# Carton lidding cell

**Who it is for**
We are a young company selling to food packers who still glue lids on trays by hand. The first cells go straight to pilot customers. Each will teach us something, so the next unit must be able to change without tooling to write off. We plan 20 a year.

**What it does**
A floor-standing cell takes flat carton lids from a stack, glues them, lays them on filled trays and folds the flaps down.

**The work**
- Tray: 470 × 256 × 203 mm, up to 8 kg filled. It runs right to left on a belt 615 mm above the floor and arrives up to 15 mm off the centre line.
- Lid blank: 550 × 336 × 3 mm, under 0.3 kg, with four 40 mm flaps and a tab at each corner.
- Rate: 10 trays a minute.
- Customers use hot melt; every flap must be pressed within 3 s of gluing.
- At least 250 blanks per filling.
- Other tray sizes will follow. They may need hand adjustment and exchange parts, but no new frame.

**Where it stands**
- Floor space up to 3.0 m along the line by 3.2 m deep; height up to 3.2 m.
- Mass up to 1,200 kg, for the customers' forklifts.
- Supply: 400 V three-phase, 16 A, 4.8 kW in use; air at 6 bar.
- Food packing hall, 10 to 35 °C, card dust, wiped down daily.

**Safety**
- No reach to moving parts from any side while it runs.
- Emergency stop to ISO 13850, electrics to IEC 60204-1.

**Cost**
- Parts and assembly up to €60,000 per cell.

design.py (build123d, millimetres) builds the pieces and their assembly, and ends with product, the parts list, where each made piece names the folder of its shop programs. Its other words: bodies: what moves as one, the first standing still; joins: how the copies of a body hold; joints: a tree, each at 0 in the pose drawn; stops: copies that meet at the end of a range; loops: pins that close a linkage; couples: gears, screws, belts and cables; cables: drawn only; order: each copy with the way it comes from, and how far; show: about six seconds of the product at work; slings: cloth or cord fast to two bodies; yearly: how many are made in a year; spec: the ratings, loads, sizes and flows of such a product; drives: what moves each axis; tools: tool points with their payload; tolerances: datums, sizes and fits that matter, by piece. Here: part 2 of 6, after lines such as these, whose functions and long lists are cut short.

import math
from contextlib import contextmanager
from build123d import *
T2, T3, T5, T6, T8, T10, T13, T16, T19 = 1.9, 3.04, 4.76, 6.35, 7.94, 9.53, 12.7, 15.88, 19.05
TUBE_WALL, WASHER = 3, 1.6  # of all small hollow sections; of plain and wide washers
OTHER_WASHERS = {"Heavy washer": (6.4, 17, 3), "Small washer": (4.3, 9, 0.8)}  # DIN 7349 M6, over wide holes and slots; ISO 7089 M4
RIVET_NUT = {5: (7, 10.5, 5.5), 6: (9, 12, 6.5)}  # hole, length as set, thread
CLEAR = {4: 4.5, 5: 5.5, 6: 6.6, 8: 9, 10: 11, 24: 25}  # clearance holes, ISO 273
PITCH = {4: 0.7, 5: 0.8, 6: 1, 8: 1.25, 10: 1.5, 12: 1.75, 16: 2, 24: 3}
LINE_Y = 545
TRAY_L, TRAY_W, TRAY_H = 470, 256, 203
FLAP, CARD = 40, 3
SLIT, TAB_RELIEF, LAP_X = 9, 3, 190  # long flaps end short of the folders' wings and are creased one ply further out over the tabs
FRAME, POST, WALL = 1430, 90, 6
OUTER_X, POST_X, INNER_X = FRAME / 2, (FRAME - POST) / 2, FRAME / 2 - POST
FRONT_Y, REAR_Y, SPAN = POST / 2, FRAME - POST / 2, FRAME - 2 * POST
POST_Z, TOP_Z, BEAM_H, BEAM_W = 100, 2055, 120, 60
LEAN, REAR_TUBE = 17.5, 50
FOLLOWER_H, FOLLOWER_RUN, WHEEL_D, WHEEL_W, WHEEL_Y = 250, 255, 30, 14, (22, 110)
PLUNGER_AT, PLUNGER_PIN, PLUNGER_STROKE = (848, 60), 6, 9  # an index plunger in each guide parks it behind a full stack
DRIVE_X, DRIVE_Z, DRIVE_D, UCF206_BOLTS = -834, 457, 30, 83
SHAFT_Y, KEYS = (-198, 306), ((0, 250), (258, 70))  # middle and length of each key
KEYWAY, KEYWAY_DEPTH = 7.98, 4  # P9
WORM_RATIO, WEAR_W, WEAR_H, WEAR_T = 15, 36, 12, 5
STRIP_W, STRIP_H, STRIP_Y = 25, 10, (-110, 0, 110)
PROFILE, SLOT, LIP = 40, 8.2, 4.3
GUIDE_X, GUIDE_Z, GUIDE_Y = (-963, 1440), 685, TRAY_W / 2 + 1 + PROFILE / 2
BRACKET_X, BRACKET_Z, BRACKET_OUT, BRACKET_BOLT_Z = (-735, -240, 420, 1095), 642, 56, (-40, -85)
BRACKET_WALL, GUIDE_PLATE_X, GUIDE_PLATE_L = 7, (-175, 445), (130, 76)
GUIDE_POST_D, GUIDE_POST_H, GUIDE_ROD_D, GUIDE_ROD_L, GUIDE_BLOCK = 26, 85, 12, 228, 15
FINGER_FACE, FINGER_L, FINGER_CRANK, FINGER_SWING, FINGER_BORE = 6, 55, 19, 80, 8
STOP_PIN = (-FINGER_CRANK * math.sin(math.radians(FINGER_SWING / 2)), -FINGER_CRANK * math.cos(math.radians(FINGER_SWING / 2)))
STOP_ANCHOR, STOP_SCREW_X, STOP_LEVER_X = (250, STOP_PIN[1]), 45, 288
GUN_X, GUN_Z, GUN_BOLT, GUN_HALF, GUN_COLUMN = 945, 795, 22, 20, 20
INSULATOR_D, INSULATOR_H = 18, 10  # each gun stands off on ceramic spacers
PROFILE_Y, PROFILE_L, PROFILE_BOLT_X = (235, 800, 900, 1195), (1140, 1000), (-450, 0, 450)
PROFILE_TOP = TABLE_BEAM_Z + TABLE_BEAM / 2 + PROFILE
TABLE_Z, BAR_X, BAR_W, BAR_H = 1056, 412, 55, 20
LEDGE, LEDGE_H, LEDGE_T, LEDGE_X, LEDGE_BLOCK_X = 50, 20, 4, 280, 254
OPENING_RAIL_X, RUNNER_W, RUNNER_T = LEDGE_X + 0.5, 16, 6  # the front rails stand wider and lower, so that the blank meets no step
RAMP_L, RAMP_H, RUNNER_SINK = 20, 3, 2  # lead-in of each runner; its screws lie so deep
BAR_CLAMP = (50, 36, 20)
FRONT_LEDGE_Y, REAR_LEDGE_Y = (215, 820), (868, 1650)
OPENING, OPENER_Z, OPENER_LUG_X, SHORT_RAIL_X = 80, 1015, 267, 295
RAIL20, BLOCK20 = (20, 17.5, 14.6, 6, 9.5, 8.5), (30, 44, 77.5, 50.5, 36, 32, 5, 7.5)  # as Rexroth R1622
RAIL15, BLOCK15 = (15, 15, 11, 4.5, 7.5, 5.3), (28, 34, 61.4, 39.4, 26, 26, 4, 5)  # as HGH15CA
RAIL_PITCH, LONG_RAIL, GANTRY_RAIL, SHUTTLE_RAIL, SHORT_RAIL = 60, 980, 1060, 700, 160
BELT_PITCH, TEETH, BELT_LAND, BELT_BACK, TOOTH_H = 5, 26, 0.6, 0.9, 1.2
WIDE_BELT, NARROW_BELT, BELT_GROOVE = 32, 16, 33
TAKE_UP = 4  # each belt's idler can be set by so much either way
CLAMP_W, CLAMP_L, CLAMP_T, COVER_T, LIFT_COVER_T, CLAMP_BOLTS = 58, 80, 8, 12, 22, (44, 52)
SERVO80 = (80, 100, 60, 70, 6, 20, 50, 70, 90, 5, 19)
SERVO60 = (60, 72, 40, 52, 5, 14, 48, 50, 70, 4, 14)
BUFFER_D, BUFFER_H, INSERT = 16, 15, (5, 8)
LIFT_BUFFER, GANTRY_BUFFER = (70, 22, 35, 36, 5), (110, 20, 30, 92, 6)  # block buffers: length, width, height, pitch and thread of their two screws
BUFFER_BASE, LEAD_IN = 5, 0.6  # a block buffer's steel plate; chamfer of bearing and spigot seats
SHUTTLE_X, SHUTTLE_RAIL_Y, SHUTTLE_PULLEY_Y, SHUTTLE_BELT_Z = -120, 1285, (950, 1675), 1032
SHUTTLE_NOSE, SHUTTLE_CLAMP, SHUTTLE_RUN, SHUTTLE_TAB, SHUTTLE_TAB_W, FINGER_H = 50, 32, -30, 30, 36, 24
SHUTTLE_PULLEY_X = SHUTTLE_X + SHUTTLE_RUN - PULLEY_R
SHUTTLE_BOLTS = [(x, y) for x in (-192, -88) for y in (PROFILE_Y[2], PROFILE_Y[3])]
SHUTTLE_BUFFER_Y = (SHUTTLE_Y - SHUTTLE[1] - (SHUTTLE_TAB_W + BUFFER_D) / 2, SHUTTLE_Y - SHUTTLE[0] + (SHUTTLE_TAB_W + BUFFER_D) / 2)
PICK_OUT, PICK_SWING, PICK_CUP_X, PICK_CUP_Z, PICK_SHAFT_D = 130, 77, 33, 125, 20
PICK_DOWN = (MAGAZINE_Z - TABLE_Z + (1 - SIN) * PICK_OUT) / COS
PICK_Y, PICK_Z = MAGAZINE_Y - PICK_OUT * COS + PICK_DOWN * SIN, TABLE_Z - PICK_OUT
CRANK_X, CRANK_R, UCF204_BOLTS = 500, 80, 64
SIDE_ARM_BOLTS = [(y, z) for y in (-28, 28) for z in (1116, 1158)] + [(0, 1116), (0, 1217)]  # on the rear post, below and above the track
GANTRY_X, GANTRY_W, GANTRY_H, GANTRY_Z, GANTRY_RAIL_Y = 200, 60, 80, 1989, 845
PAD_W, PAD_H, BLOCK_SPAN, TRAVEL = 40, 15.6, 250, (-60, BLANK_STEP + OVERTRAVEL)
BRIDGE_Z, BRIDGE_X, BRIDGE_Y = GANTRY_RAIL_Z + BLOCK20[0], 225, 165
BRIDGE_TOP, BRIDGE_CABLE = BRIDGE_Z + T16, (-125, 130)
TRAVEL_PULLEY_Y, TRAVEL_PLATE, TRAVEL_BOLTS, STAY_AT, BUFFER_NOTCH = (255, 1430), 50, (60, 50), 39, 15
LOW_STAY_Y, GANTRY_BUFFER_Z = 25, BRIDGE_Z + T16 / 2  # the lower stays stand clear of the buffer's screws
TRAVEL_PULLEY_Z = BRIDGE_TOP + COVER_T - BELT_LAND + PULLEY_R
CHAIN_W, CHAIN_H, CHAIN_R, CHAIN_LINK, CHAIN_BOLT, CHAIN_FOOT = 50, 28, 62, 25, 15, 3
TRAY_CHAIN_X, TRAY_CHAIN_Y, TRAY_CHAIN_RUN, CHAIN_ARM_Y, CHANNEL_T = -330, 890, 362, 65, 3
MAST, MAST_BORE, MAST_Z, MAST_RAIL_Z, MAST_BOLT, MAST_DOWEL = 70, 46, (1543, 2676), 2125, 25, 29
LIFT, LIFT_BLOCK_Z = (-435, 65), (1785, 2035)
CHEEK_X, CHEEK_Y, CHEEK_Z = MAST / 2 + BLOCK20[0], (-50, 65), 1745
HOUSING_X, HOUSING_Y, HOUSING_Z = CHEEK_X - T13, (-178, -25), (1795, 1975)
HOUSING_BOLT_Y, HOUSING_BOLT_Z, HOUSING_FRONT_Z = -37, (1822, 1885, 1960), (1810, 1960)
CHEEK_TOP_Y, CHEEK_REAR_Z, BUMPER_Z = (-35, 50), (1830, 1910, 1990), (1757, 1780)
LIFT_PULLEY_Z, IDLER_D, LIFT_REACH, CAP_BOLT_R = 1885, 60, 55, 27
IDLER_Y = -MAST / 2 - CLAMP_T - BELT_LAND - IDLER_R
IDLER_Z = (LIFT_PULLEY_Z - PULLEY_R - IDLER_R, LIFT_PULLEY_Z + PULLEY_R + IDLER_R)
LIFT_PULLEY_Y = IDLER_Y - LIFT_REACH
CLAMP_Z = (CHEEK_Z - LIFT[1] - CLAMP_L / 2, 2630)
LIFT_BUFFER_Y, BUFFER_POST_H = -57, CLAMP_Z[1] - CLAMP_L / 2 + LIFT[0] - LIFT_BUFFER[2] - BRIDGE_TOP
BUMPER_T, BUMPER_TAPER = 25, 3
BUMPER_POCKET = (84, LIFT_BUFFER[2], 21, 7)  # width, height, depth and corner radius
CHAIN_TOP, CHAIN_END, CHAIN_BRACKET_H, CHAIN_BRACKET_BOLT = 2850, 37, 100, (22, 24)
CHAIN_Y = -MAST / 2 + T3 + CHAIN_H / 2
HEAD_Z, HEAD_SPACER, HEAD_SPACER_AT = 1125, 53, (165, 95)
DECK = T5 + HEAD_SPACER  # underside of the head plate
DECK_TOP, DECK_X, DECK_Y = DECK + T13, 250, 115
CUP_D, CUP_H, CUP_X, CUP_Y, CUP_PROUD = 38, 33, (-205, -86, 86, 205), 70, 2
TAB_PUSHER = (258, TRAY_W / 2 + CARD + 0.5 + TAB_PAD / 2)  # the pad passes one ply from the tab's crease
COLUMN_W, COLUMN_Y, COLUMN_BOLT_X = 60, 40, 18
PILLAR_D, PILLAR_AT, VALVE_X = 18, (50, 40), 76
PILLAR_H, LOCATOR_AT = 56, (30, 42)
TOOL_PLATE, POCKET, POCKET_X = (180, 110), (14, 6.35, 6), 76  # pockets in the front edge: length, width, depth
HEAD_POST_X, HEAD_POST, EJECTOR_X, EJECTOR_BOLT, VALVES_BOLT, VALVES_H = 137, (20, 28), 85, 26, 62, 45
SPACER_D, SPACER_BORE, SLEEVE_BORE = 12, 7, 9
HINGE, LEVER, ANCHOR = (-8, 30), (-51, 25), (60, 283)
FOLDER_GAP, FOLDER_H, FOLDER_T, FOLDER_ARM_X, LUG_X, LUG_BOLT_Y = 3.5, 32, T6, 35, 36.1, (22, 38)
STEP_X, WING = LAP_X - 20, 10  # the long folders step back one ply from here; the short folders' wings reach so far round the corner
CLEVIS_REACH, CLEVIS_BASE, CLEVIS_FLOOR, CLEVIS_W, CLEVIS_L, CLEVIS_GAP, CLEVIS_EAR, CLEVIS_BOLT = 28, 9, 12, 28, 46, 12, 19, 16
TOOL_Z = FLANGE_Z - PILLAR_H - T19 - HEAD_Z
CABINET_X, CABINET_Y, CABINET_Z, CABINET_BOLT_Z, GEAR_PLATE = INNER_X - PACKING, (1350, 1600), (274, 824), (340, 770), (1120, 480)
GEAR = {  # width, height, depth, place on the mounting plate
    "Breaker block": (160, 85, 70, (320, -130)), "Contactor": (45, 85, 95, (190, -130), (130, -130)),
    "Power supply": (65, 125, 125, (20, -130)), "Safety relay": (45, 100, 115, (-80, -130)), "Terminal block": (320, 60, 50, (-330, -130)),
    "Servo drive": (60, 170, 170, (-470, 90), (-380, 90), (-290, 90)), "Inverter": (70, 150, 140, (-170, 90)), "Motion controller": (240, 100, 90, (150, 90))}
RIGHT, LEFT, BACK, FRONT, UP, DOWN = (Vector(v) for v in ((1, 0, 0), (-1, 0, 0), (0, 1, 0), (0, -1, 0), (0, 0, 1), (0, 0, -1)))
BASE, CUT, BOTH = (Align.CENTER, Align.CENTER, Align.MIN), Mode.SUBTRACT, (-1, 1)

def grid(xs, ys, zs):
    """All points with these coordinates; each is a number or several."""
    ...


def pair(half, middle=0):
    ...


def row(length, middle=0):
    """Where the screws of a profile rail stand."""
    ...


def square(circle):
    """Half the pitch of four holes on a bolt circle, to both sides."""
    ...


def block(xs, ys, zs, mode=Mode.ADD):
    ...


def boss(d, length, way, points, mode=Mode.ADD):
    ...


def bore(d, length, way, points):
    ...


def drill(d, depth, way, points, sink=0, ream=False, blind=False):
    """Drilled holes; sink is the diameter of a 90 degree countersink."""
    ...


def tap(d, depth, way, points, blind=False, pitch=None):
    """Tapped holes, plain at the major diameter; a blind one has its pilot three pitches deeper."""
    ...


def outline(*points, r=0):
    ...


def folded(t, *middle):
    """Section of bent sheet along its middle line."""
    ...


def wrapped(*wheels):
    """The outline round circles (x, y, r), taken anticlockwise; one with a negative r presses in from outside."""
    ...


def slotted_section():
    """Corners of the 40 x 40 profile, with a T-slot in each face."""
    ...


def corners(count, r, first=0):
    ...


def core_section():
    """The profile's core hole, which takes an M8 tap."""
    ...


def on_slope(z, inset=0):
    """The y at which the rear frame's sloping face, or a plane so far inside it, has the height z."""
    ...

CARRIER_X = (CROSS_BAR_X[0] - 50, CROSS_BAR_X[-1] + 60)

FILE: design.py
def make_strip_carrier():
    with BuildPart() as p:
        block(CARRIER_X, pair(STRIP_W / 2), (-STRIP_H, 0))
        tap(5, STRIP_H, DOWN, grid(CARRIER_X[1] - 20, 0, 0))
    return p.part


def make_wear_strip():
    """Sits astride its carrier and is screwed at the infeed end only, so that it can grow with heat"""
    ends = (CARRIER_X[0] + 10, CARRIER_X[1])
    with BuildPart() as p:
        block(ends, pair(WEAR_W / 2), (WEAR_T - WEAR_H, WEAR_T))
        block(ends, pair(WEAR_W / 2 - WEAR_T), (-WEAR_H, 0), CUT)
        drill(CLEAR[5], WEAR_T, DOWN, grid(CARRIER_X[1] - 20, 0, WEAR_T), sink=12.2)
    return p.part


def make_drive_shaft():  # along z; keyways for DIN 6885 keys 8 x 7
    with BuildPart() as p:
        boss(DRIVE_D, SHAFT_Y[1] - SHAFT_Y[0], UP, grid(0, 0, SHAFT_Y[0]))
        chamfer(p.edges().filter_by(GeomType.CIRCLE), 1)
        with BuildSketch(Plane.XZ.offset(KEYWAY_DEPTH - DRIVE_D / 2)):
            for middle, length in KEYS:
                with Locations((0, middle)):
                    SlotOverall(length, KEYWAY, rotation=90)
        extrude(amount=-5, mode=CUT)
    return p.part


def profile(length, tapped=False):
    with BuildPart() as p:
        with BuildSketch(Plane.YZ):
            add(outline(*slotted_section()))
            add(outline(*core_section()), mode=CUT)
        extrude(amount=length / 2, both=True)
        if tapped:
            tap(8, 20, LEFT, grid(length / 2, 0, 0), blind=True)
    return p.part


def make_guide_profile():
    return profile(GUIDE_X[1] - GUIDE_X[0], True)


def make_guide_flare():
    """Leads the trays in; its tab lies on the guide's end, at x = 0."""
    with BuildPart() as p:
        extrude(folded(T3, (T3 / 2, -16), (T3 / 2, 19.2), (105, 2)), 20, both=True)
        bore(CLEAR[8], T3, RIGHT, grid(0, 0, 0))
    return p.part


def guide_plate(length):
    """Hangs on the front guide below a stop, and shields the gap under it."""
    with BuildPart() as p:
        extrude(Plane.XZ * outline((0, -48), (length, -48), (length, -8), (length - 34, -8), (length - 34, 18), (0, 18), r=4), T5)
        drill(CLEAR[5], T5, BACK, grid((9, length - 43), -T5, 0), sink=11.2)
    return p.part


def make_station_plate():
    return guide_plate(GUIDE_PLATE_L[0])


def make_gate_plate():
    return guide_plate(GUIDE_PLATE_L[1])


def make_guide_bracket():
    """Two curved cheeks under a shelf; its back lies on y = 0, its top on z = 0."""
    out, deep = BRACKET_OUT + 18, 118
    with BuildPart() as p:
        with BuildSketch(Plane.YZ):
            with BuildLine():
                Polyline((-14, -deep), (0, -deep), (0, 0), (-out, 0), (-out, -20))
                RadiusArc((-out, -20), (-14, -deep), -125)
            make_face()
        extrude(amount=18, both=True)
        block(pair(13), (-out, -BRACKET_WALL), (-deep, -BRACKET_WALL), CUT)
        bore(CLEAR[6], BRACKET_WALL, FRONT, grid(0, 0, BRACKET_BOLT_Z))
        bore(CLEAR[8], BRACKET_WALL, DOWN, grid(0, -BRACKET_OUT, 0))
    return p.part


def make_guide_post():
    rod = GUIDE_Z - BRACKET_Z
    with BuildPart() as p:
        Cylinder(GUIDE_POST_D / 2, GUIDE_POST_H, align=BASE)
        chamfer(p.edges().filter_by(GeomType.CIRCLE), 1)
        drill(GUIDE_ROD_D + 0.2, GUIDE_POST_D, BACK, grid(0, -GUIDE_POST_D / 2, rod))
        tap(8, 16, UP, grid(0, 0, 0), blind=True)
        tap(8, GUIDE_POST_H - rod - 4, DOWN, grid(0, 0, GUIDE_POST_H))
    return p.part


def make_guide_rod():
    """Its shoulder, at z = 0, draws the guide block against the profile."""
    with BuildPart() as p:
        Cylinder(GUIDE_ROD_D / 2, GUIDE_ROD_L, align=BASE)
        chamfer(p.edges().group_by(Axis.Z)[-1], 1)
        boss(8, GUIDE_BLOCK + 11, DOWN, grid(0, 0, 0))
        chamfer(p.edges().group_by(Axis.Z)[0], 0.8)
    return p.part


def make_guide_block():
    with BuildPart() as p:
        Box(30, PROFILE - 2, GUIDE_BLOCK, align=BASE)
        drill(8.5, GUIDE_BLOCK, UP, grid(0, 0, 0))
    return p.part


def make_stop_plate():
    with BuildPart() as p:
        extrude(outline((-22, -28), (STOP_LEVER_X + 18, -28), (STOP_LEVER_X + 18, 18), (-22, 18), r=4), T8)
        bore(CLEAR[6], T8, UP, grid((STOP_SCREW_X, STOP_LEVER_X), 0, 0))
        tap(5, T8, DOWN, [(0, 0, T8), (*STOP_ANCHOR, T8)])
    return p.part


def make_stop_finger():
    with BuildPart() as p:
        with BuildSketch():
            add(wrapped((0, 0, 11), (*STOP_PIN, 8)))
            add(outline((-8, 0), (FINGER_FACE, 0), (FINGER_FACE, FINGER_L), (-4, FINGER_L), r=2))
        extrude(amount=T8)
        drill(FINGER_BORE, T8, DOWN, grid(0, 0, T8), ream=True)
        tap(5, T8, DOWN, [(*STOP_PIN, T8)])
    return p.part


def spacer(d, inside, length):
    with BuildPart() as p:
        Cylinder(d / 2, length, align=BASE)
        bore(inside, length, UP, grid(0, 0, 0))
    return p.part


def make_stop_spacer():
    return spacer(SPACER_D, SPACER_BORE, 8)


def make_gun_column():
    """Stands on the guide's outer face, at y = 0; the gun is screwed to its side."""
    with BuildPart() as p:
        block(pair(25), (-GUN_COLUMN, 0), (-PROFILE / 2, GUN_Z - GUIDE_Z + 45))
        drill(CLEAR[6], GUN_COLUMN, BACK, grid(pair(14), -GUN_COLUMN, 0))
        tap(6, 14, LEFT, grid(25, -GUN_COLUMN / 2, pair(GUN_BOLT, GUN_Z - GUIDE_Z)), blind=True)
        tap(8, 12, DOWN, grid(0, -GUN_COLUMN / 2, GUN_Z - GUIDE_Z + 45), blind=True)
    return p.part


def make_photocell_plate():
    with BuildPart() as p:
        extrude(Plane.XZ * outline((-26, -14), (26, -14), (16, 66), (-16, 66), r=6), T5)
        bore(CLEAR[6], T5, FRONT, grid(pair(14), 0, 0))
        tap(18, T5, FRONT, grid(0, 0, 48), pitch=1)
    return p.part


# ---------------------------------------------------------------- blank table, shuttle and picker

def make_long_table_profile():
    return profile(PROFILE_L[0])


def make_short_table_profile():
    return profile(PROFILE_L[1])


def make_table_bar():
    with BuildPart() as p:
        block(pair(BAR_W / 2), (PROFILE_Y[0] - PROFILE / 2, PROFILE_Y[-1] + PROFILE / 2), (-BAR_H, 0))
        drill(CLEAR[6], BAR_H, DOWN, grid(pair(15), PROFILE_Y, 0) + grid(0, pair(16, LINE_Y), 0))
    return p.part


def make_bar_spacer():
    high = TABLE_Z - BAR_H - PROFILE_TOP
    with BuildPart() as p:
        Box(BAR_W, PROFILE, high, align=BASE)
        drill(CLEAR[6], high, DOWN, grid(pair(15), 0, high))
    return p.part


def make_bar_clamp():
    """Set against a table bar, it keeps that bar's place for a lid size."""
    with BuildPart() as p:
        Box(*BAR_CLAMP, align=BASE)
        drill(CLEAR[6], BAR_CLAMP[2], DOWN, grid(0, 0, BAR_CLAMP[2]))
    return p.part


def ledge(wide, length, holes, screw, lead_in=0):
    """Angle whose heel lies on x = 0 and whose ledge, at z = 0, carries the blank."""
    with BuildPart() as p:
        block((-wide, 0), pair(length / 2), (-LEDGE_T, LEDGE_H - LEDGE_T))
        block((-wide, -LEDGE_T), pair(length / 2), (0, LEDGE_H), CUT)
        if lead_in:
            chamfer(p.edges().filter_by(Axis.Y).group_by(Axis.Z)[-1].sort_by(Axis.X)[0], lead_in)
        drill(CLEAR[screw], LEDGE_T, DOWN, holes, sink=2.24 * screw)
    return p.part


LEDGE_MIDDLE, REAR_LEDGE_MIDDLE = sum(FRONT_LEDGE_Y) / 2, sum(REAR_LEDGE_Y) / 2
LUG_SHIFT, LEDGE_LEAD_IN = LINE_Y - LEDGE_MIDDLE, 3
RAIL_SCREW_Y = [y + hole - LEDGE_MIDDLE for y in PROFILE_Y[:2] for hole in pair(BLOCK15[5] / 2)]


def make_opening_rail():
    """Drilled alike from both ends, so that it serves left and right."""
    holes = grid(OPENER_LUG_X - OPENING_RAIL_X, [*RAIL_SCREW_Y, *pair(10, -LUG_SHIFT), *pair(10, LUG_SHIFT)], 0)
    return ledge(LEDGE_H, FRONT_LEDGE_Y[1] - FRONT_LEDGE_Y[0], holes, 4)


RUNNER_END = FRONT_LEDGE_Y[1] + RAMP_L + 4 - LEDGE_MIDDLE


def make_blank_runner():
    """Carries the blank at the crease."""
    front = FRONT_LEDGE_Y[0] - LEDGE_MIDDLE
    with BuildPart() as p:
        extrude(Plane.YZ * outline((front, -RUNNER_T), (RUNNER_END, -RUNNER_T), (RUNNER_END, -RAMP_H), (RUNNER_END - RAMP_L, 0), (front, 0)), RUNNER_W / 2, both=True)
        drill(CLEAR[4], RUNNER_T, DOWN, grid(0, RAIL_SCREW_Y, 0), sink=2.24 * 4 + 2 * RUNNER_SINK)
    return p.part


def make_rear_blank_rail():
    """The bevel on its upright leg centres the blank that the picker lays down."""
    ys = [side * (y - REAR_LEDGE_MIDDLE) for side in BOTH for y in PROFILE_Y[2:]]
    return ledge(LEDGE, REAR_LEDGE_Y[1] - REAR_LEDGE_Y[0], grid(pair(BLOCK15[4] / 2, LEDGE_BLOCK_X - LEDGE_X), ys, 0), 5, LEDGE_LEAD_IN)


def make_block_riser():
    high = TABLE_Z - RUNNER_T - PROFILE_TOP - BLOCK15[0]
    with BuildPart() as p:
        Box(48, PROFILE, high, align=BASE)
        drill(CLEAR[4], high, DOWN, grid(pair(BLOCK15[4] / 2), pair(BLOCK15[5] / 2), high))
    return p.part


def make_rail_riser():
    high = TABLE_Z - LEDGE_T - PROFILE_TOP
    with BuildPart() as p:
        Box(48, PROFILE, high, align=BASE)
        drill(CLEAR[6], high, DOWN, grid(pair(BLOCK15[4] / 2), 0, high))
    return p.part


def make_opener_lug():
    deep = TABLE_Z - RUNNER_T - OPENER_Z
    with BuildPart() as p:
        block(pair(9), pair(16), (-deep - 12, 0))
        tap(4, 10, DOWN, grid(0, pair(10), 0), blind=True)
        tap(8, 18, LEFT, grid(9, 0, -deep))
    return p.part


def make_opener_bracket():
    deep = TABLE_Z - BAR_H - OPENER_Z
    with BuildPart() as p:
        block(pair(T13 / 2), pair(24), (-deep - 20, 0))
        tap(22, T13, LEFT, grid(T13 / 2, 0, -deep), pitch=1.5)  # ISO 6432 nose
        tap(6, 12, DOWN, grid(0, pair(16), 0), blind=True)
    return p.part


def make_shuttle_bed():  # x and y as in the frame
    _, _, spigot, circle, thread, *_ = SERVO60
    with BuildPart() as p:
        extrude(outline((-205, 885), (-78, 885), (-78, 1712), (-205, 1712), r=8), T13)
        bore(spigot + 0.3, T13, UP, grid(SHUTTLE_PULLEY_X, SHUTTLE_PULLEY_Y[1], 0))
        drill(CLEAR[thread], T13, DOWN, [v + (SHUTTLE_PULLEY_X, SHUTTLE_PULLEY_Y[1], 0) for v in grid(square(circle), square(circle), T13)], sink=11.2)
        drill(CLEAR[6], T13, DOWN, [(x, y, T13) for x, y in SHUTTLE_BOLTS], sink=13.4)
        tap(4, T13, DOWN, grid(SHUTTLE_X, row(SHUTTLE_RAIL, SHUTTLE_RAIL_Y), T13))
        tap(5, T13, DOWN, grid(SHUTTLE_X + SHUTTLE_TAB, SHUTTLE_BUFFER_Y, T13))
        tap(8, T13, DOWN, grid(SHUTTLE_PULLEY_X + TAKE_UP, SHUTTLE_PULLEY_Y[0], T13))
    return p.part


PUSHER_CLAMP_BOLTS = grid(SHUTTLE_RUN - 9.5, pair(12, SHUTTLE_CLAMP), 0)


def make_pusher():
    """Lies on its block."""
    with BuildPart() as p:
        extrude(outline((-22, -36), (20, -36), (20, SHUTTLE_CLAMP + 22), (-48, SHUTTLE_CLAMP + 22), (-48, SHUTTLE_CLAMP - 22), (-22, SHUTTLE_CLAMP - 22), r=3), T3)
        extrude(Plane.YZ.offset(-1) * folded(T3, (-30, T3 / 2), (T3 / 2 - SHUTTLE_NOSE, T3 / 2), (T3 / 2 - SHUTTLE_NOSE, FINGER_H)), 18, both=True)
        extrude(Plane.XZ * folded(T3, (10, T3 / 2), (SHUTTLE_TAB, T3 / 2), (SHUTTLE_TAB, -22)), SHUTTLE_TAB_W / 2, both=True)
        bore(CLEAR[4], T3, UP, grid(pair(BLOCK15[5] / 2), pair(BLOCK15[4] / 2), 0) + PUSHER_CLAMP_BOLTS)
    return p.part


def make_shuttle_clamp():
    """A toothed slot that drops over the belt"""
    with BuildPart() as p:
        block((SHUTTLE_RUN - 16, SHUTTLE_RUN + 10), pair(20, SHUTTLE_CLAMP), (-24, 0))
        block((SHUTTLE_RUN - BELT_LAND - 0.1, SHUTTLE_RUN + BELT_BACK + 0.1), pair(20, SHUTTLE_CLAMP), (-24, -4.8), CUT)
        with BuildSketch(Plane.XY.offset(-24)):
            with Locations((SHUTTLE_RUN - BELT_LAND - 0.7, SHUTTLE_CLAMP)):
                with GridLocations(1, BELT_PITCH, 1, 9):
                    Trapezoid(4.1, 1.4, 69, rotation=90)
        extrude(amount=19.2, mode=CUT)
        bore(INSERT[0], INSERT[1] + 2, DOWN, PUSHER_CLAMP_BOLTS)
    return p.part


def make_picker_side_arm():
    """Bolted to the rear post; y and z as in the frame."""
    y0, y1 = pair(UCF204_BOLTS / 2 + 18, PICK_Y)
    with BuildPart() as p:
        with BuildSketch(Plane.YZ):
            add(outline((967, 1125), (1250, 1125), (1345, 1100), (1500, 1100), (1560, 1150), (y0, 1060), (y0, PICK_Z - 50), (y1, PICK_Z - 50), (y1, 980),
                        (on_slope(1300, REAR_TUBE + 8), 1300), (1640, 1300), (1242, 1188), (967, 1188), r=6))
            with BuildLine() as track:
                FilletPolyline((1000, 1156), (1249, 1156), (1650, 1269), radius=200)
            SlotArc(track.wire(), 22, mode=CUT)
            with Locations((PICK_Y, PICK_Z)):
                Circle(PICK_SHAFT_D / 2 + 4, mode=CUT)
        extrude(amount=T13 / 2, both=True)
        drill(CLEAR[6], T13, RIGHT, [Vector(-T13 / 2, REAR_Y + y, z) for y, z in SIDE_ARM_BOLTS])
        tap(10, T13, RIGHT, grid(-T13 / 2, pair(UCF204_BOLTS / 2, PICK_Y), pair(UCF204_BOLTS / 2, PICK_Z)))
    return p.part


def make_picker_shaft():  # bright bar
    with BuildPart() as p:
        boss(PICK_SHAFT_D, 2 * (INNER_X - T13 - 2), RIGHT, grid(T13 + 2 - INNER_X, 0, 0))
        drill(6.02, PICK_SHAFT_D, BACK, grid((-PICK_CUP_X, PICK_CUP_X, CRANK_X - T19 / 2 - 6), -PICK_SHAFT_D / 2, 0), ream=True)
    return p.part


def hub_holes():
    """The shaft's seat, and the cross pin that carries the torque."""
    drill(PICK_SHAFT_D + 0.1, T19, RIGHT, grid(-T19 / 2, 0, 0), sink=PICK_SHAFT_D + 2, ream=True)
    drill(5.97, 40, BACK, grid(0, -20, 0), ream=True)


def make_picker_arm():
    """About the shaft, in the magazine's axes."""
    y, z = PICK_OUT - DECK, PICK_DOWN + PICK_CUP_Z
    with BuildPart() as p:
        extrude(Plane.YZ * outline((-20, -20), (20, -20), (20, 60), (y, z - 110), (y, z + 18), (y - 18, z + 18), (y - 18, z - 100), (-20, 30), r=5), T19 / 2, both=True)
        hub_holes()
        tap(12, 18, BACK, grid(0, y - 18, z), pitch=1)
    return p.part


CRANK_PIN = [CRANK_R * f(math.radians(PICK_SWING / 2 + LEAN)) for f in (math.sin, math.cos)]


def make_picker_crank():
    with BuildPart() as p:
        with BuildSketch(Plane.YZ):
            RectangleRounded(40, 40, 5)
            add(wrapped((0, 8, 12), (*CRANK_PIN, 11)))
        extrude(amount=T19 / 2, both=True)
        hub_holes()
        tap(6, T19, LEFT, [(T19 / 2, *CRANK_PIN)])
    return p.part


def make_gear_plate():  # the cabinet's mounting plate
    with BuildPart() as p:
        block(pair(GEAR_PLATE[0] / 2), (0, T5), pair(GEAR_PLATE[1] / 2))
        bore(11, T5, BACK, grid(pair(GEAR_PLATE[0] / 2 - 15), 0, pair(GEAR_PLATE[1] / 2 - 15)))
        tap(5, T5, FRONT, [v for _, high, _, *places in GEAR.values() for x, z in places for v in grid(x, T5, pair(high / 2 + 8, z))])
    return p.part


# ---------------------------------------------------------------- gantry, carriage and mast; y from the mast's axis, z as in the frame

def servo_seat(size, depth, way, middle):
    """Spigot bore and screw holes for a reducer's face."""
    _, _, spigot, circle, thread, *_ = size
    drill(spigot + 0.02, depth, way, [middle], sink=spigot + 2 * LEAD_IN, ream=True)
    drill(CLEAR[thread], depth, way, [v + middle for v in grid(0, square(circle), square(circle))])


CAP_BOLTS = [Vector(0, CAP_BOLT_R * math.cos(a), CAP_BOLT_R * math.sin(a)) for a in (0, math.tau / 3, -math.tau / 3)]
STAYS, STAY_L = grid(0, pair(LOW_STAY_Y), GANTRY_BUFFER_Z) + grid(0, pair(STAY_AT), TRAVEL_PULLEY_Z + STAY_AT), 2 * (HOUSING_X - T13)


def bearing_seat(way, middle):
    """H7 for a 6004 bearing, whose outer ring floats in it, and the screws of its cap."""
    drill(42.02, T13, way, [middle], sink=42 + 2 * LEAD_IN, ream=True)
    tap(4, T13, way, [middle + v for v in CAP_BOLTS])

def travel_cheek(low, rear):
    """Its outer face is x = 0; the buffer is screwed to the edge that looks at the bridge."""
    high = TRAVEL_PULLEY_Z + TRAVEL_PLATE
    extrude(Plane.YZ * outline((-TRAVEL_PLATE, low), (TRAVEL_PLATE, low), (TRAVEL_PLATE, high), (-TRAVEL_PLATE, high), r=8), -T13)
    tap(GANTRY_BUFFER[4], 13, BACK if rear else FRONT, grid(-T13 / 2, -TRAVEL_PLATE if rear else TRAVEL_PLATE, GANTRY_BUFFER_Z), blind=True)


def idler_slot():
    """The idler is drawn forward in it to tension the belt."""
    with BuildSketch() as slot:
        with Locations((0, TRAVEL_PULLEY_Z)):
            SlotCenterToCenter(2 * TAKE_UP, CLEAR[8])
    return slot.sketch


def travel_plate(motor):
    """On the gantry beam's inner face."""
    with BuildPart() as p:
        travel_cheek(GANTRY_Z - GANTRY_H / 2, motor)
        drill(CLEAR[8], T13, LEFT, grid(0, pair(TRAVEL_BOLTS[0] / 2), pair(TRAVEL_BOLTS[1] / 2, GANTRY_Z)))
        drill(CLEAR[6], T13, LEFT, STAYS, sink=13.4)
        if motor:
            servo_seat(SERVO80, T13, LEFT, Vector(0, 0, TRAVEL_PULLEY_Z))
        else:
            extrude(Plane.YZ * idler_slot(), -T13, mode=CUT)
    return p.part


def make_travel_idler_plate():
    return travel_plate(False)


def make_travel_motor_plate():
    return travel_plate(True)


def outboard_plate(bearing):
    """Stands on four stays, and carries the far end of the pulley or the idler."""
    with BuildPart() as p:
        travel_cheek(GANTRY_BUFFER_Z - GANTRY_BUFFER[1], bearing)
        drill(CLEAR[6], T13, LEFT, STAYS)
        if bearing:
            bearing_seat(LEFT, Vector(0, 0, TRAVEL_PULLEY_Z))
        else:
            extrude(Plane.YZ * idler_slot(), -T13, mode=CUT)
    return p.part


def make_travel_bearing_plate():
    return outboard_plate(True)


def make_travel_axle_plate():
    return outboard_plate(False)


def make_travel_stay():
    return pillar(16, STAY_L, 6, 15)


TRAVEL_BELT_X = GANTRY_X - GANTRY_W / 2 - HOUSING_X
BRIDGE_BLOCK_BOLTS = [v + c for c in grid(pair(GANTRY_X), pair(BLOCK_SPAN / 2), 0) for v in grid(pair(BLOCK20[5] / 2), pair(BLOCK20[4] / 2), 0)]
LIFT_BUFFER_BOLTS = grid(pair(LIFT_BUFFER[3] / 2), LIFT_BUFFER_Y, 0)
BRIDGE_CHEEK_BOLTS = grid(pair(CHEEK_X + T16 / 2), CHEEK_TOP_Y, 0)
LOW_BRACKET_Y = CHAIN_Y + 2 * CHAIN_R + CHAIN_H / 2 + T3 - MAST / 2
CHAIN_ARM_BOLTS = grid(-GANTRY_X, pair(15, CHAIN_ARM_Y), 0)


def make_bridge():
    with BuildPart() as p:
        with BuildSketch():
            RectangleRounded(2 * BRIDGE_X, 2 * BRIDGE_Y, 10)
            add(outline((-56, -47), (56, -47), (56, 40), (-56, 40), r=6), mode=CUT)
            with Locations(BRIDGE_CABLE):
                Circle(24, mode=CUT)
            with Locations((-35, -115)):
                RectangleRounded(170, 50, 20, mode=CUT)
            with Locations(*grid(TRAVEL_BELT_X, pair(BRIDGE_Y), 0)):
                RectangleRounded(GANTRY_BUFFER[0] + 10, 2 * BUFFER_NOTCH, 2, mode=CUT)
        extrude(amount=T16)
        drill(CLEAR[5], T16, UP, BRIDGE_BLOCK_BOLTS)
        drill(CLEAR[8], T16, UP, BRIDGE_CHEEK_BOLTS)
        tap(5, T16, UP, grid(pair(CLAMP_BOLTS[0] / 2, TRAVEL_BELT_X), pair(CLAMP_BOLTS[1] / 2), 0) + LIFT_BUFFER_BOLTS)
        tap(6, T16, UP, grid(pair(CHAIN_BRACKET_BOLT[0]), LOW_BRACKET_Y - CHAIN_BRACKET_BOLT[1], 0) + CHAIN_ARM_BOLTS)
    return p.part


CHEEK_BLOCK_BOLTS = [v for z in LIFT_BLOCK_Z for v in grid(0, pair(BLOCK20[5] / 2), pair(BLOCK20[4] / 2, z))]


def make_carriage_cheek():
    y0, y1 = CHEEK_Y
    with BuildPart() as p:
        extrude(Plane.YZ * outline((y0, CHEEK_Z), (y1 - 30, CHEEK_Z), (y1, CHEEK_Z + 30), (y1, BRIDGE_Z), (y0, BRIDGE_Z)), T16 / 2, both=True)
        drill(CLEAR[5], T16, RIGHT, [v + LEFT * T16 / 2 for v in CHEEK_BLOCK_BOLTS])
        drill(CLEAR[8], T16, RIGHT, grid(-T16 / 2, HOUSING_BOLT_Y, HOUSING_BOLT_Z))
        tap(8, 16, DOWN, grid(0, CHEEK_TOP_Y, BRIDGE_Z), blind=True)
        tap(6, 12, FRONT, grid(0, y1, CHEEK_REAR_Z), blind=True)
        tap(6, 12, BACK, grid(0, y0, BUMPER_Z), blind=True)
    return p.part


def carriage_packing(t):
    with BuildPart() as p:
        block(pair(t / 2), (CHEEK_Y[0], HOUSING_Y[1]), HOUSING_Z)
        drill(CLEAR[8], t, RIGHT, grid(-t / 2, HOUSING_BOLT_Y, HOUSING_BOLT_Z))
    return p.part


def make_carriage_spacer():
    return carriage_packing(T10)


def make_carriage_shim():
    """Peeled until the drive housing is as wide as the mast's blocks, so that the cheeks don't strain them"""
    return carriage_packing(T13 - T10)


def housing_plate(motor):
    (y0, y1), (z0, z1), middle = HOUSING_Y, HOUSING_Z, Vector(-T13 / 2, LIFT_PULLEY_Y, LIFT_PULLEY_Z)
    with BuildPart() as p:
        block(pair(T13 / 2), (y0, y1), (z0, z1))
        tap(8, T13, RIGHT, grid(-T13 / 2, HOUSING_BOLT_Y, HOUSING_BOLT_Z))
        drill(CLEAR[8], T13, RIGHT, grid(-T13 / 2, IDLER_Y, IDLER_Z[0]))
        with BuildSketch(Plane.YZ):  # the upper idler is pushed down in it to tension the belt
            with Locations((IDLER_Y, IDLER_Z[1])):
                SlotCenterToCenter(2 * TAKE_UP, CLEAR[8], rotation=90)
        extrude(amount=T13, both=True, mode=CUT)
        tap(5, 12, BACK, grid(0, y0, HOUSING_FRONT_Z), blind=True)
        if motor:
            servo_seat(SERVO80, T13, RIGHT, middle)
        else:
            bearing_seat(RIGHT, middle)
    return p.part


def make_lift_motor_plate():
    return housing_plate(True)


def make_lift_bearing_plate():
    return housing_plate(False)


def make_bearing_cap():
    with BuildPart() as p:
        boss(2 * CAP_BOLT_R + 14, T5, RIGHT, grid(0, 0, 0))
        drill(CLEAR[4], T5, RIGHT, CAP_BOLTS)
    return p.part


def make_pulley_journal():
    """Pressed into the pulley's free end."""
    with BuildPart() as p:
        boss(20.04, WIDE_BELT / 2, UP, grid(0, 0, 0))
        boss(25, HOUSING_X - T13 - WIDE_BELT / 2 - 3, UP, grid(0, 0, WIDE_BELT / 2))
        boss(20.01, 12, UP, grid(0, 0, HOUSING_X - T13 - 3))  # k5
        chamfer([p.edges().group_by(Axis.Z)[k][0] for k in (0, -1)], 1)
    return p.part


def make_housing_front():
    with BuildPart() as p:
        block(pair(HOUSING_X), (-T6, 0), HOUSING_Z)
        drill(CLEAR[5], T6, BACK, grid(pair(HOUSING_X - T13 / 2), -T6, HOUSING_FRONT_Z), sink=11.2)
    return p.part


def make_carriage_back():
    with BuildPart() as p:
        block(pair(CHEEK_X + T16), (0, T10), pair(100, CHEEK_REAR_Z[1]))
        drill(CLEAR[6], T10, BACK, grid(pair(CHEEK_X + T16 / 2), 0, CHEEK_REAR_Z))
    return p.part


def make_bumper_plate():
    """The buffer lies in a pocket in its back."""
    x, z1 = CHEEK_X + T16, HOUSING_Z[0] - 2
    wide, high, deep, r = BUMPER_POCKET
    with BuildPart() as p:
        extrude(Plane.XZ * outline((BUMPER_TAPER - x, CHEEK_Z), (x - BUMPER_TAPER, CHEEK_Z), (x + BUMPER_TAPER, z1), (-x - BUMPER_TAPER, z1)), BUMPER_T)
        with BuildSketch(Plane.XY.offset(CHEEK_Z)):
            RectangleRounded(wide, 2 * deep, r)
        extrude(amount=high, mode=CUT)
        drill(CLEAR[6], BUMPER_T, FRONT, grid(pair(CHEEK_X + T16 / 2), 0, BUMPER_Z))
        tap(LIFT_BUFFER[4], z1 - CHEEK_Z - high, DOWN, [v + (0, -CHEEK_Y[0], z1) for v in LIFT_BUFFER_BOLTS])
    return p.part


def pillar(d, length, thread, depth):
    with BuildPart() as p:
        Cylinder(d / 2, length, align=BASE)
        chamfer(p.edges().filter_by(GeomType.CIRCLE), 0.5)
        tap(thread, depth, UP, grid(0, 0, 0), blind=True)
        tap(thread, depth, DOWN, grid(0, 0, length), blind=True)
    return p.part


def make_buffer_post():
    return spacer(14, SPACER_BORE, BUFFER_POST_H)


def mast_section():
    half = MAST / 2
    return [(x * c - y * s, x * s + y * c) for c, s in ((1, 0), (0, 1), (-1, 0), (0, -1)) for x, y in ((half, half - 2), (half - 2, half))]


def mast_bore():
    return corners(8, MAST_BORE / 2 / math.cos(math.pi / 8), 22.5)


def make_mast():
    """The head's lines run down its bore"""
    z0, z1 = MAST_Z
    with BuildPart() as p:
        with BuildSketch(Plane.XY.offset(z0)):
            add(outline(*mast_section()))
            add(outline(*mast_bore()), mode=CUT)
        extrude(amount=z1 - z0)
        for way in (RIGHT, LEFT):
            tap(5, (MAST - MAST_BORE) / 2, way, grid(-way.X * MAST / 2, 0, row(LONG_RAIL, MAST_RAIL_Z)))
        for z in CLAMP_Z:
            tap(5, 12, BACK, grid(pair(CLAMP_BOLTS[0] / 2), -MAST / 2, pair(CLAMP_BOLTS[1] / 2, z)), blind=True)
        tap(8, 18, UP, grid(pair(MAST_BOLT), pair(MAST_BOLT), z0), blind=True)
        tap(6, 16, DOWN, grid(pair(CHAIN_BRACKET_BOLT[0]), CHAIN_BRACKET_BOLT[1], z1), blind=True)
        drill(5.97, 15, UP, grid(pair(MAST_DOWEL), 0, z0), ream=True, blind=True)
    return p.part


def clamp_cover(t):
    """Its groove, on top, takes the belt's back."""
    with BuildPart() as p:
        Box(CLAMP_W, CLAMP_L, t, align=BASE)
        block(pair(BELT_GROOVE / 2), pair(CLAMP_L / 2), (t - BELT_LAND - BELT_BACK, t), CUT)
        drill(CLEAR[5], t, DOWN, grid(pair(CLAMP_BOLTS[0] / 2), pair(CLAMP_BOLTS[1] / 2), t))
    return p.part


def make_clamp_cover():
    return clamp_cover(COVER_T)


def make_lift_clamp_cover():
    """Its end meets most of the face of a buffer."""
    return clamp_cover(LIFT_COVER_T)


def make_chain_bracket():
    y = (T3 - MAST) / 2
    with BuildPart() as p:
        extrude(Plane.YZ * folded(T3, (MAST / 2, T3 / 2), (y, T3 / 2), (y, CHAIN_BRACKET_H)), 31, both=True)
        fillet(p.edges().filter_by(Axis.Y).group_by(Axis.Z)[-1], 24)
        bore(36, T3, UP, grid(0, 3, 0))
        bore(CLEAR[6], T3, UP, grid(pair(CHAIN_BRACKET_BOLT[0]), CHAIN_BRACKET_BOLT[1], 0))
        bore(CLEAR[5], T3, BACK, grid(pair(CHAIN_BOLT), -MAST / 2, CHAIN_END + 12))
    return p.part


CHAIN_ARM_H = TOP_Z + CHANNEL_T + 2 * CHAIN_R - BRIDGE_TOP


def make_chain_arm():  # carries the moving end of the gantry's chain
    with BuildPart() as p:
        extrude(Plane.XZ.offset(-CHAIN_ARM_Y) * folded(T3, (15 - GANTRY_X, T3 / 2), (-260, T3 / 2), (-260, CHAIN_ARM_H - T3 / 2), (TRAY_CHAIN_X - 28, CHAIN_ARM_H - T3 / 2)), 26, both=True)
        bore(CLEAR[6], T3, UP, CHAIN_ARM_BOLTS)
        bore(CLEAR[5], T3, DOWN, grid(pair(CHAIN_BOLT, TRAY_CHAIN_X), CHAIN_ARM_Y, CHAIN_ARM_H))
    return p.part


# ---------------------------------------------------------------- head

SIDES = [Pos(0, -TRAY_W / 2), Pos(TRAY_L / 2, 0) * Rot(0, 0, 90), Pos(0, TRAY_W / 2) * Rot(0, 0, 180), Pos(-TRAY_L / 2, 0) * Rot(0, 0, 270)]  # the four creases
LUG_BOLTS = [(side * Pos(v)).position for side in SIDES for v in grid(pair(LUG_X + T10 / 2), LUG_BOLT_Y, 0)]
COLUMN_BOLTS = grid(pair(COLUMN_BOLT_X), pair(COLUMN_Y - T19 / 2), 0)
CUPS, HEAD_SPACERS = grid(CUP_X, pair(CUP_Y), 0), grid(pair(HEAD_SPACER_AT[0]), pair(HEAD_SPACER_AT[1]), 0)
PILLARS, TAB_PUSHERS = grid(pair(PILLAR_AT[0]), pair(PILLAR_AT[1]), 0), grid(pair(TAB_PUSHER[0]), pair(TAB_PUSHER[1]), 0)
EJECTOR_BOLTS = grid(pair(EJECTOR_X), pair(EJECTOR_BOLT), 0)
COLUMNS, LOCATORS = grid(0, pair(COLUMN_Y - T19 / 2), 0), [Vector(LOCATOR_AT) * side for side in BOTH]  # dowels: in both ends of each column; from the tool plate to the mast flange


def make_mast_flange():
    with BuildPart() as p:
        with BuildSketch():
            RectangleRounded(124, 104, 4)
            Circle(20, mode=CUT)
        extrude(amount=T16)
        drill(CLEAR[8], T16, UP, grid(pair(MAST_BOLT), pair(MAST_BOLT), 0) + PILLARS)
        drill(6.02, T16, UP, grid(pair(MAST_DOWEL), 0, 0), ream=True)
        drill(8.02, T16, UP, LOCATORS, sink=8 + 2 * LEAD_IN, ream=True)
    return p.part


def make_head_pillar():
    return pillar(PILLAR_D, PILLAR_H, 8, 16)


def make_tool_plate():
    with BuildPart() as p:
        with BuildSketch():
            RectangleRounded(*TOOL_PLATE, 4)
        extrude(amount=T19)
        with BuildSketch(Plane.XZ.offset(TOOL_PLATE[1] / 2)):
            with Locations(*[(x, T19 / 2) for x in pair(POCKET_X)]):
                SlotOverall(*POCKET[:2])  # round ends
        extrude(amount=-POCKET[2], mode=CUT)
        drill(CLEAR[8], T19, UP, COLUMN_BOLTS + PILLARS)
        drill(7.97, T19, DOWN, [v + UP * T19 for v in LOCATORS], ream=True)
        drill(6.02, T19, UP, COLUMNS, sink=6 + 2 * LEAD_IN, ream=True)
        tap(20, T19, DOWN, grid(0, 0, T19), pitch=1.5)
        tap(12, T19, DOWN, grid(pair(VALVE_X), 0, T19))
    return p.part


def make_head_column():
    with BuildPart() as p:
        block(pair(COLUMN_W / 2), pair(T19 / 2), (DECK_TOP, TOOL_Z))
        tap(8, 20, UP, grid(pair(COLUMN_BOLT_X), 0, DECK_TOP), blind=True)
        tap(8, 16, DOWN, grid(pair(COLUMN_BOLT_X), 0, TOOL_Z), blind=True)
        for z, way in ((DECK_TOP, UP), (TOOL_Z, DOWN)):
            drill(5.97, 15, way, grid(0, 0, z), ream=True, blind=True)
        tap(5, T19, BACK, grid(0, -T19 / 2, pair(CLEVIS_BOLT, ANCHOR[1])))
    return p.part


def make_head_post():
    with BuildPart() as p:
        block(pair(HEAD_POST[0] / 2), pair(HEAD_POST[1] / 2), (DECK_TOP, ANCHOR[1] + CLEVIS_L / 2 + 4))
        tap(8, 20, UP, grid(0, 0, DECK_TOP), blind=True)
        tap(5, HEAD_POST[0], RIGHT, grid(-HEAD_POST[0] / 2, 0, ANCHOR[1] - CLEVIS_BOLT))
        drill(CLEAR[5], HEAD_POST[0], RIGHT, grid(-HEAD_POST[0] / 2, 0, ANCHOR[1] + CLEVIS_BOLT))
    return p.part


def make_head_tie_bar():
    return pillar(20, 2 * HEAD_POST_X - HEAD_POST[0], 5, 14)


def make_head_plate():
    with BuildPart() as p:
        with BuildSketch():
            RectangleRounded(2 * DECK_X, 2 * DECK_Y, 6)
            for v in TAB_PUSHERS:
                add(wrapped((v.X, v.Y, 21), (v.X * 0.87, v.Y * 0.62, 21)))
            with Locations(*grid(pair(DECK_X), 0, 0)):
                RectangleRounded(2 * (DECK_X - TRAY_L / 2 + 13), 100, 6, mode=CUT)  # room for the end folders' levers
        extrude(amount=T13)
        drill(CLEAR[8], T13, UP, COLUMN_BOLTS + grid(pair(HEAD_POST_X), 0, 0))
        drill(CLEAR[6], T13, UP, HEAD_SPACERS)
        drill(CLEAR[5], T13, UP, LUG_BOLTS)
        drill(6.02, T13, DOWN, [v + UP * T13 for v in COLUMNS], sink=6 + 2 * LEAD_IN, ream=True)
        tap(4, T13, UP, EJECTOR_BOLTS + grid(pair(VALVES_BOLT), 0, 0))
        tap(12, T13, UP, CUPS, pitch=1)
        tap(22, T13, UP, TAB_PUSHERS, pitch=1.5)  # ISO 6432 nose
    return p.part


def make_head_spacer():
    return pillar(SPACER_D, HEAD_SPACER, 6, 14)


def make_pressure_plate():
    with BuildPart() as p:
        with BuildSketch():
            RectangleRounded(TRAY_L - 4, TRAY_W - 4, 3)
            with Locations(*CUPS):
                Circle(CUP_D / 2 + 2, mode=CUT)
        extrude(amount=T5)
        drill(CLEAR[6], T5, UP, HEAD_SPACERS, sink=13.4)
    return p.part


def make_hinge_lug():
    with BuildPart() as p:
        with BuildSketch(Plane.YZ):
            add(wrapped((*HINGE, 11), (30, DECK - 10, 6)))
            add(outline((LUG_BOLT_Y[0] - 8, DECK), (0, HINGE[1] + 6), (LUG_BOLT_Y[1] + 8, DECK - 22), (LUG_BOLT_Y[1] + 8, DECK)))
        extrude(amount=T10 / 2, both=True)
        drill(10, T10, RIGHT, [(-T10 / 2, *HINGE)], ream=True)
        tap(5, 10, DOWN, grid(0, LUG_BOLT_Y, DECK), blind=True)
    return p.part


def folder_plate(length):
    with BuildPart() as p:
        block(pair(length / 2), (-FOLDER_GAP - FOLDER_T, -FOLDER_GAP), (1 - FOLDER_H, 1))
    return p.part


def make_long_folder():
    """Its middle presses one ply on the tray, its ends the flap on the corner tabs."""
    with BuildPart() as p:
        add(folder_plate(TRAY_L - 2 * SLIT))
        for side in BOTH:
            block((side * STEP_X, side * TRAY_L / 2), (-FOLDER_GAP - CARD, 0), (-FOLDER_H, 2), CUT)
    return p.part


def make_short_folder():
    return folder_plate(TRAY_W + 2 * FOLDER_GAP)


def make_folder_wing():
    """On each end of a short folder: it wipes the corner tab round the tray, and holds it there until the long flap lies on it."""
    with BuildPart() as p:
        with BuildSketch(Plane.YZ):
            with Locations(((WING - FOLDER_T) / 2 - FOLDER_GAP, -FOLDER_H / 2 - 1)):
                Rectangle(WING + FOLDER_T, FOLDER_H - 4)
            fillet(vertices().group_by(Axis.X)[-1], 6)
        extrude(amount=T3 / 2, both=True)
    return p.part


def make_folder_lever():
    back = -FOLDER_GAP - FOLDER_T
    with BuildPart() as p:
        with BuildSketch(Plane.YZ):
            add(wrapped((*HINGE, 10), (*LEVER, 10)))
            add(outline((back, -22), (back, HINGE[1]), (back - 22, HINGE[1]), (back - 10, -22)))
        extrude(amount=T6 / 2, both=True)
        tap(6, T6, RIGHT, [(-T6 / 2, *HINGE)])
        drill(8.1, T6, RIGHT, [(-T6 / 2, *LEVER)], ream=True)
    return p.part


def make_eye_sleeve():
    return spacer(13, SLEEVE_BORE, FOLDER_ARM_X - T6 - CLEVIS_GAP / 2 - 0.1)


def make_clevis():
    """Base on z = 0, pin along x."""
    top = CLEVIS_REACH + 10
    with BuildPart() as p:
        Box(CLEVIS_W, CLEVIS_L, CLEVIS_BASE, align=BASE)
        Box(CLEVIS_W, CLEVIS_EAR, top, align=BASE)
        block(pair(CLEVIS_GAP / 2), pair(CLEVIS_EAR / 2), (CLEVIS_FLOOR, top), CUT)
        drill(CLEAR[5], CLEVIS_BASE, DOWN, grid(0, pair(CLEVIS_BOLT), CLEVIS_BASE))
        drill(8.1, (CLEVIS_W - CLEVIS_GAP) / 2, LEFT, grid(CLEVIS_W / 2, 0, CLEVIS_REACH))
        tap(6, (CLEVIS_W - CLEVIS_GAP) / 2, RIGHT, grid(-CLEVIS_W / 2, 0, CLEVIS_REACH))
    return p.part


# ---------------------------------------------------------------- bought pieces

def female(d, depth, way, points, pitch=None):
    return [{"male": False, "d": d, "pitch": pitch or PITCH[d], "from": list(Vector(p)), "to": list(Vector(p) + way * depth)} for p in points]


def male(d, z0, z1, pitch=None):
    return [{"male": True, "d": d, "pitch": pitch or PITCH[d], "from": [0, 0, z0], "to": [0, 0, z1]}]


def threads(listed):
    """Cuts the tapped holes of a bought piece."""
    for t in listed:
        if not t["male"]:
            run = Vector(t["to"]) - Vector(t["from"])
            bore(t["d"], run.length, run.normalized(), [t["from"]])


def stack(*levels, mode=Mode.ADD):
    """Rounds (d, z0, z1) on the z axis."""
    for d, z0, z1 in levels:
        boss(d, z1 - z0, UP, grid(0, 0, z0), mode)


def hexagon(across, z0, z1, mode=Mode.ADD):
    extrude(Face(Wire.make_polygon([(across / math.sqrt(3) * math.cos(k * math.pi / 3), across / math.sqrt(3) * math.sin(k * math.pi / 3), z0) for k in range(6)])), z1 - z0, dir=UP, mode=mode)


def turned(*points):
    """Revolves (r, z) points about z."""
    revolve(Plane.XZ * outline(*points), Axis.Z)


def make_cap_screw(d, length):  # ISO 4762
    head, key = {4: (7, 3), 5: (8.5, 4), 6: (10, 5), 8: (13, 6), 10: (16, 8)}[d]
    with BuildPart() as p:
        turned((0, -length), (d / 2 - 0.5, -length), (d / 2, 0.5 - length), (d / 2, 0), (head / 2, 0), (head / 2, 0.9 * d), (head / 2 - 0.1 * d, d), (0, d))
        hexagon(key, 0.45 * d, d, CUT)
    return p.part


def make_button_screw(d, length):  # ISO 7380
    head, high, key = {4: (7.6, 2.2, 2.5), 5: (9.5, 2.75, 3), 6: (10.5, 3.3, 4), 8: (14, 4.4, 5)}[d]
    with BuildPart() as p:
        turned((0, -length), (d / 2 - 0.5, -length), (d / 2, 0.5 - length), (d / 2, 0), (head / 2, 0), (head / 2, 0.2 * high), (0.4 * head, 0.62 * high), (0.62 * key, high), (0, high))
        hexagon(key, 0.4 * high, high, CUT)
    return p.part


def make_countersunk_screw(d, length):  # ISO 10642
    with BuildPart() as p:
        turned((0, -length), (d / 2 - 0.5, -length), (d / 2, 0.5 - length), (d / 2, -0.62 * d), (1.12 * d, 0), (0, 0))
        hexagon({4: 2.5, 5: 3, 6: 4}[d], -0.44 * d, 0, CUT)
    return p.part


def make_set_screw(d, length):  # ISO 4026
    with BuildPart() as p:
        turned((0, -length), (d / 2 - 0.6, -length), (d / 2, 0.6 - length), (d / 2, 0), (0, 0))
        hexagon(d / 2, -0.45 * d, 0, CUT)
    return p.part


SHOULDER = {8: (13, 5.5, 4, 6, 11), 6: (10, 4.5, 3, 5, 6)}  # head, its height, key, thread, its length


def make_shoulder_screw(d, length):
    head, high, key, thread, tip = SHOULDER[d]
    with BuildPart() as p:
        stack((head, 0, high), (d - 0.03, -length, 0), (thread, -length - tip, -length))
        hexagon(key, high / 2, high, CUT)
    return p.part


def make_lock_nut(d):  # ISO 7040
    across, steel, high = {5: (8, 4.7, 6.2), 6: (10, 5.2, 7), 8: (13, 6.8, 9.2), 10: (16, 8.4, 11.4)}[d]
    with BuildPart() as p:
        hexagon(across, 0, steel)
        stack((across - 1, steel, high))
        stack((d, 0, high), mode=CUT)
    return p.part


def make_washer():  # ISO 7089 M8
    with BuildPart() as p:
        turned((4.2, 0), (8, 0), (8, WASHER), (4.2, WASHER))
    return p.part


def make_other_washer(name):
    hole, across, thick = OTHER_WASHERS[name]
    return spacer(across, hole, thick)


def make_thrust_washer():
    with BuildPart() as p:
        turned((3.1, 0), (6, 0), (6, 1.5), (3.1, 1.5))
    return p.part


def nut(d, high):
    with BuildPart() as p:
        hexagon({6: 10, 8: 13, 12: 18, 24: 36}[d], 0, high)
        stack((d, 0, high), mode=CUT)
    return p.part


def make_nut(d):  # ISO 4032
    return nut(d, {6: 5.2, 8: 6.8, 24: 21.5}[d])


def make_thin_nut(d):  # ISO 4035
    return nut(d, d / 2)


def make_rivet_nut(d):
    """As set, its head flush with z = 0; the collar that folds behind the wall is left out"""
    hole, length, thread = RIVET_NUT[d]
    with BuildPart() as p:
        turned((d / 2, -length), (hole / 2, -length), (hole / 2, -0.5), (hole / 2 + 0.5, 0), (0.6 * d, 0), (0.6 * d, thread - length), (d / 2, thread - length))
    return p.part


def make_wide_washer(d):  # ISO 7093
    with BuildPart() as p:
        turned((d / 2 + 0.2, 0), (1.5 * d, 0), (1.5 * d, WASHER), (d / 2 + 0.2, WASHER))
    return p.part


def make_grommet(d):
    """Its rim lies on z = 0; the second rim, which snaps behind the wall, is left out"""
    with BuildPart() as p:
        turned((d / 2 - 1.5, -WALL - 1), (d / 2 + 0.1, -WALL - 1), (d / 2 + 0.1, 0), (d / 2 + 2, 0), (d / 2 + 2, 2), (d / 2 - 1.5, 2))
    return p.part


def make_slot_nut(d):
    """For an 8 mm slot; it bears with z = 0 under the lips."""
    with BuildPart() as p:
        block(pair(10), pair(6.4), (-5.5, 0))
        stack((d, -5.5, 0), mode=CUT)
    return p.part


def make_insert():  # heat-set, M4
    with BuildPart() as p:
        stack((INSERT[0], -INSERT[1], 0))
        stack((4, -INSERT[1], 0), mode=CUT)
    return p.part


def make_dowel(length, d=6):  # ISO 2338, m6
    with BuildPart() as p:
        Cylinder(d / 2, length, align=BASE)
        chamfer(p.edges().filter_by(GeomType.CIRCLE), 0.1 * d)
    return p.part


def make_shim(side, t):
    with BuildPart() as p:
        Box(side, side, t, align=BASE)
        stack((CLEAR[6], 0, t), mode=CUT)
    return p.part


def make_insulator():
    return spacer(INSULATOR_D, CLEAR[6], INSULATOR_H)


def make_track_roller():
    with BuildPart() as p:
        stack((WHEEL_D, 1, 1 + WHEEL_W))
        stack((16.06, 1, 1 + WHEEL_W), (22.2, WHEEL_W - 1.1, 1 + WHEEL_W), mode=CUT)
    return p.part


def make_track_roller_stud():
    with BuildPart() as p:
        stack((12, -12, 0), (22, 0, 0.9), (16, 0, WHEEL_W), (22, WHEEL_W - 1, WHEEL_W + 1))
        hexagon(6, WHEEL_W - 5, WHEEL_W + 1, CUT)
    return p.part


def make_index_plunger():
    """With its lock nut."""
    with BuildPart() as p:
        stack((12, 0, 20))
        hexagon(18, T5, T5 + 6)
        hexagon(14, 20, 26)
        stack((PLUNGER_PIN + 0.05, 0, 26), (8.1, 15 - PLUNGER_STROKE, 18), mode=CUT)
    return p.part


def make_index_plunger_pin():
    """With its knob, pulled out and turned into the rest position"""
    knob = 26 + PLUNGER_STROKE
    with BuildPart() as p:
        stack((PLUNGER_PIN, 0, knob), (8, 15, 18))
        chamfer(p.edges().group_by(Axis.Z)[0], 0.5)
        turned((0, knob), (7, knob), (7, knob + 10), (11.5, knob + 14), (11.5, knob + 18), (7, knob + 21), (0, knob + 21))
    return p.part


def make_clamping_grip():
    with BuildPart() as p:
        stack((6, -30, 0), (16, 0, 8))
        extrude(Plane.XZ * outline((-6, 6), (6, 6), (7, 46), (-7, 46), r=2), 4, both=True)
    return p.part


def make_key(length):  # DIN 6885, 8 x 7
    with BuildPart() as p:
        with BuildSketch():
            SlotOverall(length - 0.2, 8)
        extrude(amount=7)
    return p.part


def make_hinge_bush():
    with BuildPart() as p:
        stack((15, -1, 0), (10.04, 0, 9.5))
        stack((8.05, -1, 9.5), mode=CUT)
    return p.part


def make_finger_bush():
    with BuildPart() as p:
        stack((FINGER_BORE + 0.04, 0, 7.9))
        chamfer(p.edges().group_by(Axis.Z)[0], 0.5)
        stack((6.05, 0, T8), mode=CUT)
    return p.part


def make_buffer():
    with BuildPart() as p:
        stack((BUFFER_D, 0, BUFFER_H), (5, -8, 0))
    return p.part


def make_block_buffer(size):
    """Bonded to a steel plate, on which the heads of its screws bear"""
    long, wide, high, pitch, thread = size
    with BuildPart() as p:
        Box(long, wide, high, align=BASE)
        with Locations(*grid(pair(pitch / 2), 0, high)):
            CounterBoreHole(CLEAR[thread] / 2, {5: 9.5, 6: 11}[thread] / 2, high - BUFFER_BASE)
    return p.part


def make_tube_plug(w, h):
    """Its gripping ribs are drawn as one plain skirt"""
    with BuildPart() as p:
        with BuildSketch():
            RectangleRounded(w, h, 3)
        extrude(amount=2)
        block(pair(w / 2 - 2.96), pair(h / 2 - 2.96), (-14, 0))
        block(pair(w / 2 - 6), pair(h / 2 - 6), (-14, 0), CUT)
    return p.part


def make_levelling_foot():
    with BuildPart() as p:
        turned((0, 0), (28, 0), (28, 5), (22, 14), (9, 22), (0, 22))
        hexagon(17, 32, 42)
        stack((12, 22, 110))
    return p.part


def make_wing_knob():
    with BuildPart() as p:
        stack((8, -40, 0), (20, 0, 10))
        extrude(Plane.XZ * outline((-10, 4), (10, 4), (18, 8), (18, 16), (-18, 16), (-18, 8), r=2), 4, both=True)
    return p.part


def make_clamping_lever():
    with BuildPart() as p:
        stack((6, -20, 0), (13, 0, 14), (17, 14, 36))
        extrude(Plane.XZ * outline((0, 24), (60, 41), (66, 43), (66, 51), (56, 50), (0, 36), r=1.5), 4.5, both=True)
    return p.part


def rail_section(rail, play):
    w, n, h = rail[0] / 2 + play, rail[2] / 2 + play, rail[1]
    side = [(w, -play), (w, h * 0.45), (n, h * 0.58), (n, h * 0.68), (w, h * 0.8), (w, h * 0.95 + play), (w - h * 0.05, h + play)]
    return Plane.YZ * outline(*side, *[(-y, z) for y, z in side[::-1]])


def make_rail(rail, length):
    with BuildPart() as p:
        extrude(rail_section(rail, 0), length / 2, both=True)
        with Locations(*grid(row(length), 0, rail[1])):
            CounterBoreHole(rail[3] / 2, rail[4] / 2, rail[5])
    return p.part


def block_threads(size):
    return female(size[6], size[7], DOWN, grid(pair(size[4] / 2), pair(size[5] / 2), size[0]))


def make_rail_block(rail, size):
    high, wide, long, steel, *_ = size
    with BuildPart() as p:
        block(pair(steel / 2), pair(wide / 2), (4.6, high))
        block(pair(long / 2), pair(wide / 2 - 0.7), (4.6, high - 1.2))  # end caps with wipers
        extrude(rail_section(rail, 0.1), long / 2, both=True, mode=CUT)
        threads(block_threads(size))
    return p.part


def reducer_threads(size):
    _, length, _, circle, thread, _, _, _, motor_circle, motor_thread, _ = size
    return female(thread, 12, DOWN, grid(square(circle), square(circle), 0)) + female(motor_thread, 12, UP, grid(square(motor_circle), square(motor_circle), -length))


def hub_screw(size):
    """Where the screw across the clamp hub's slit bears."""
    return Vector(5, size[10] / 2 + 4.5, 14 - size[1])


def hub_threads(size):
    return female(5, 14, LEFT, [hub_screw(size) + LEFT * 5.75])
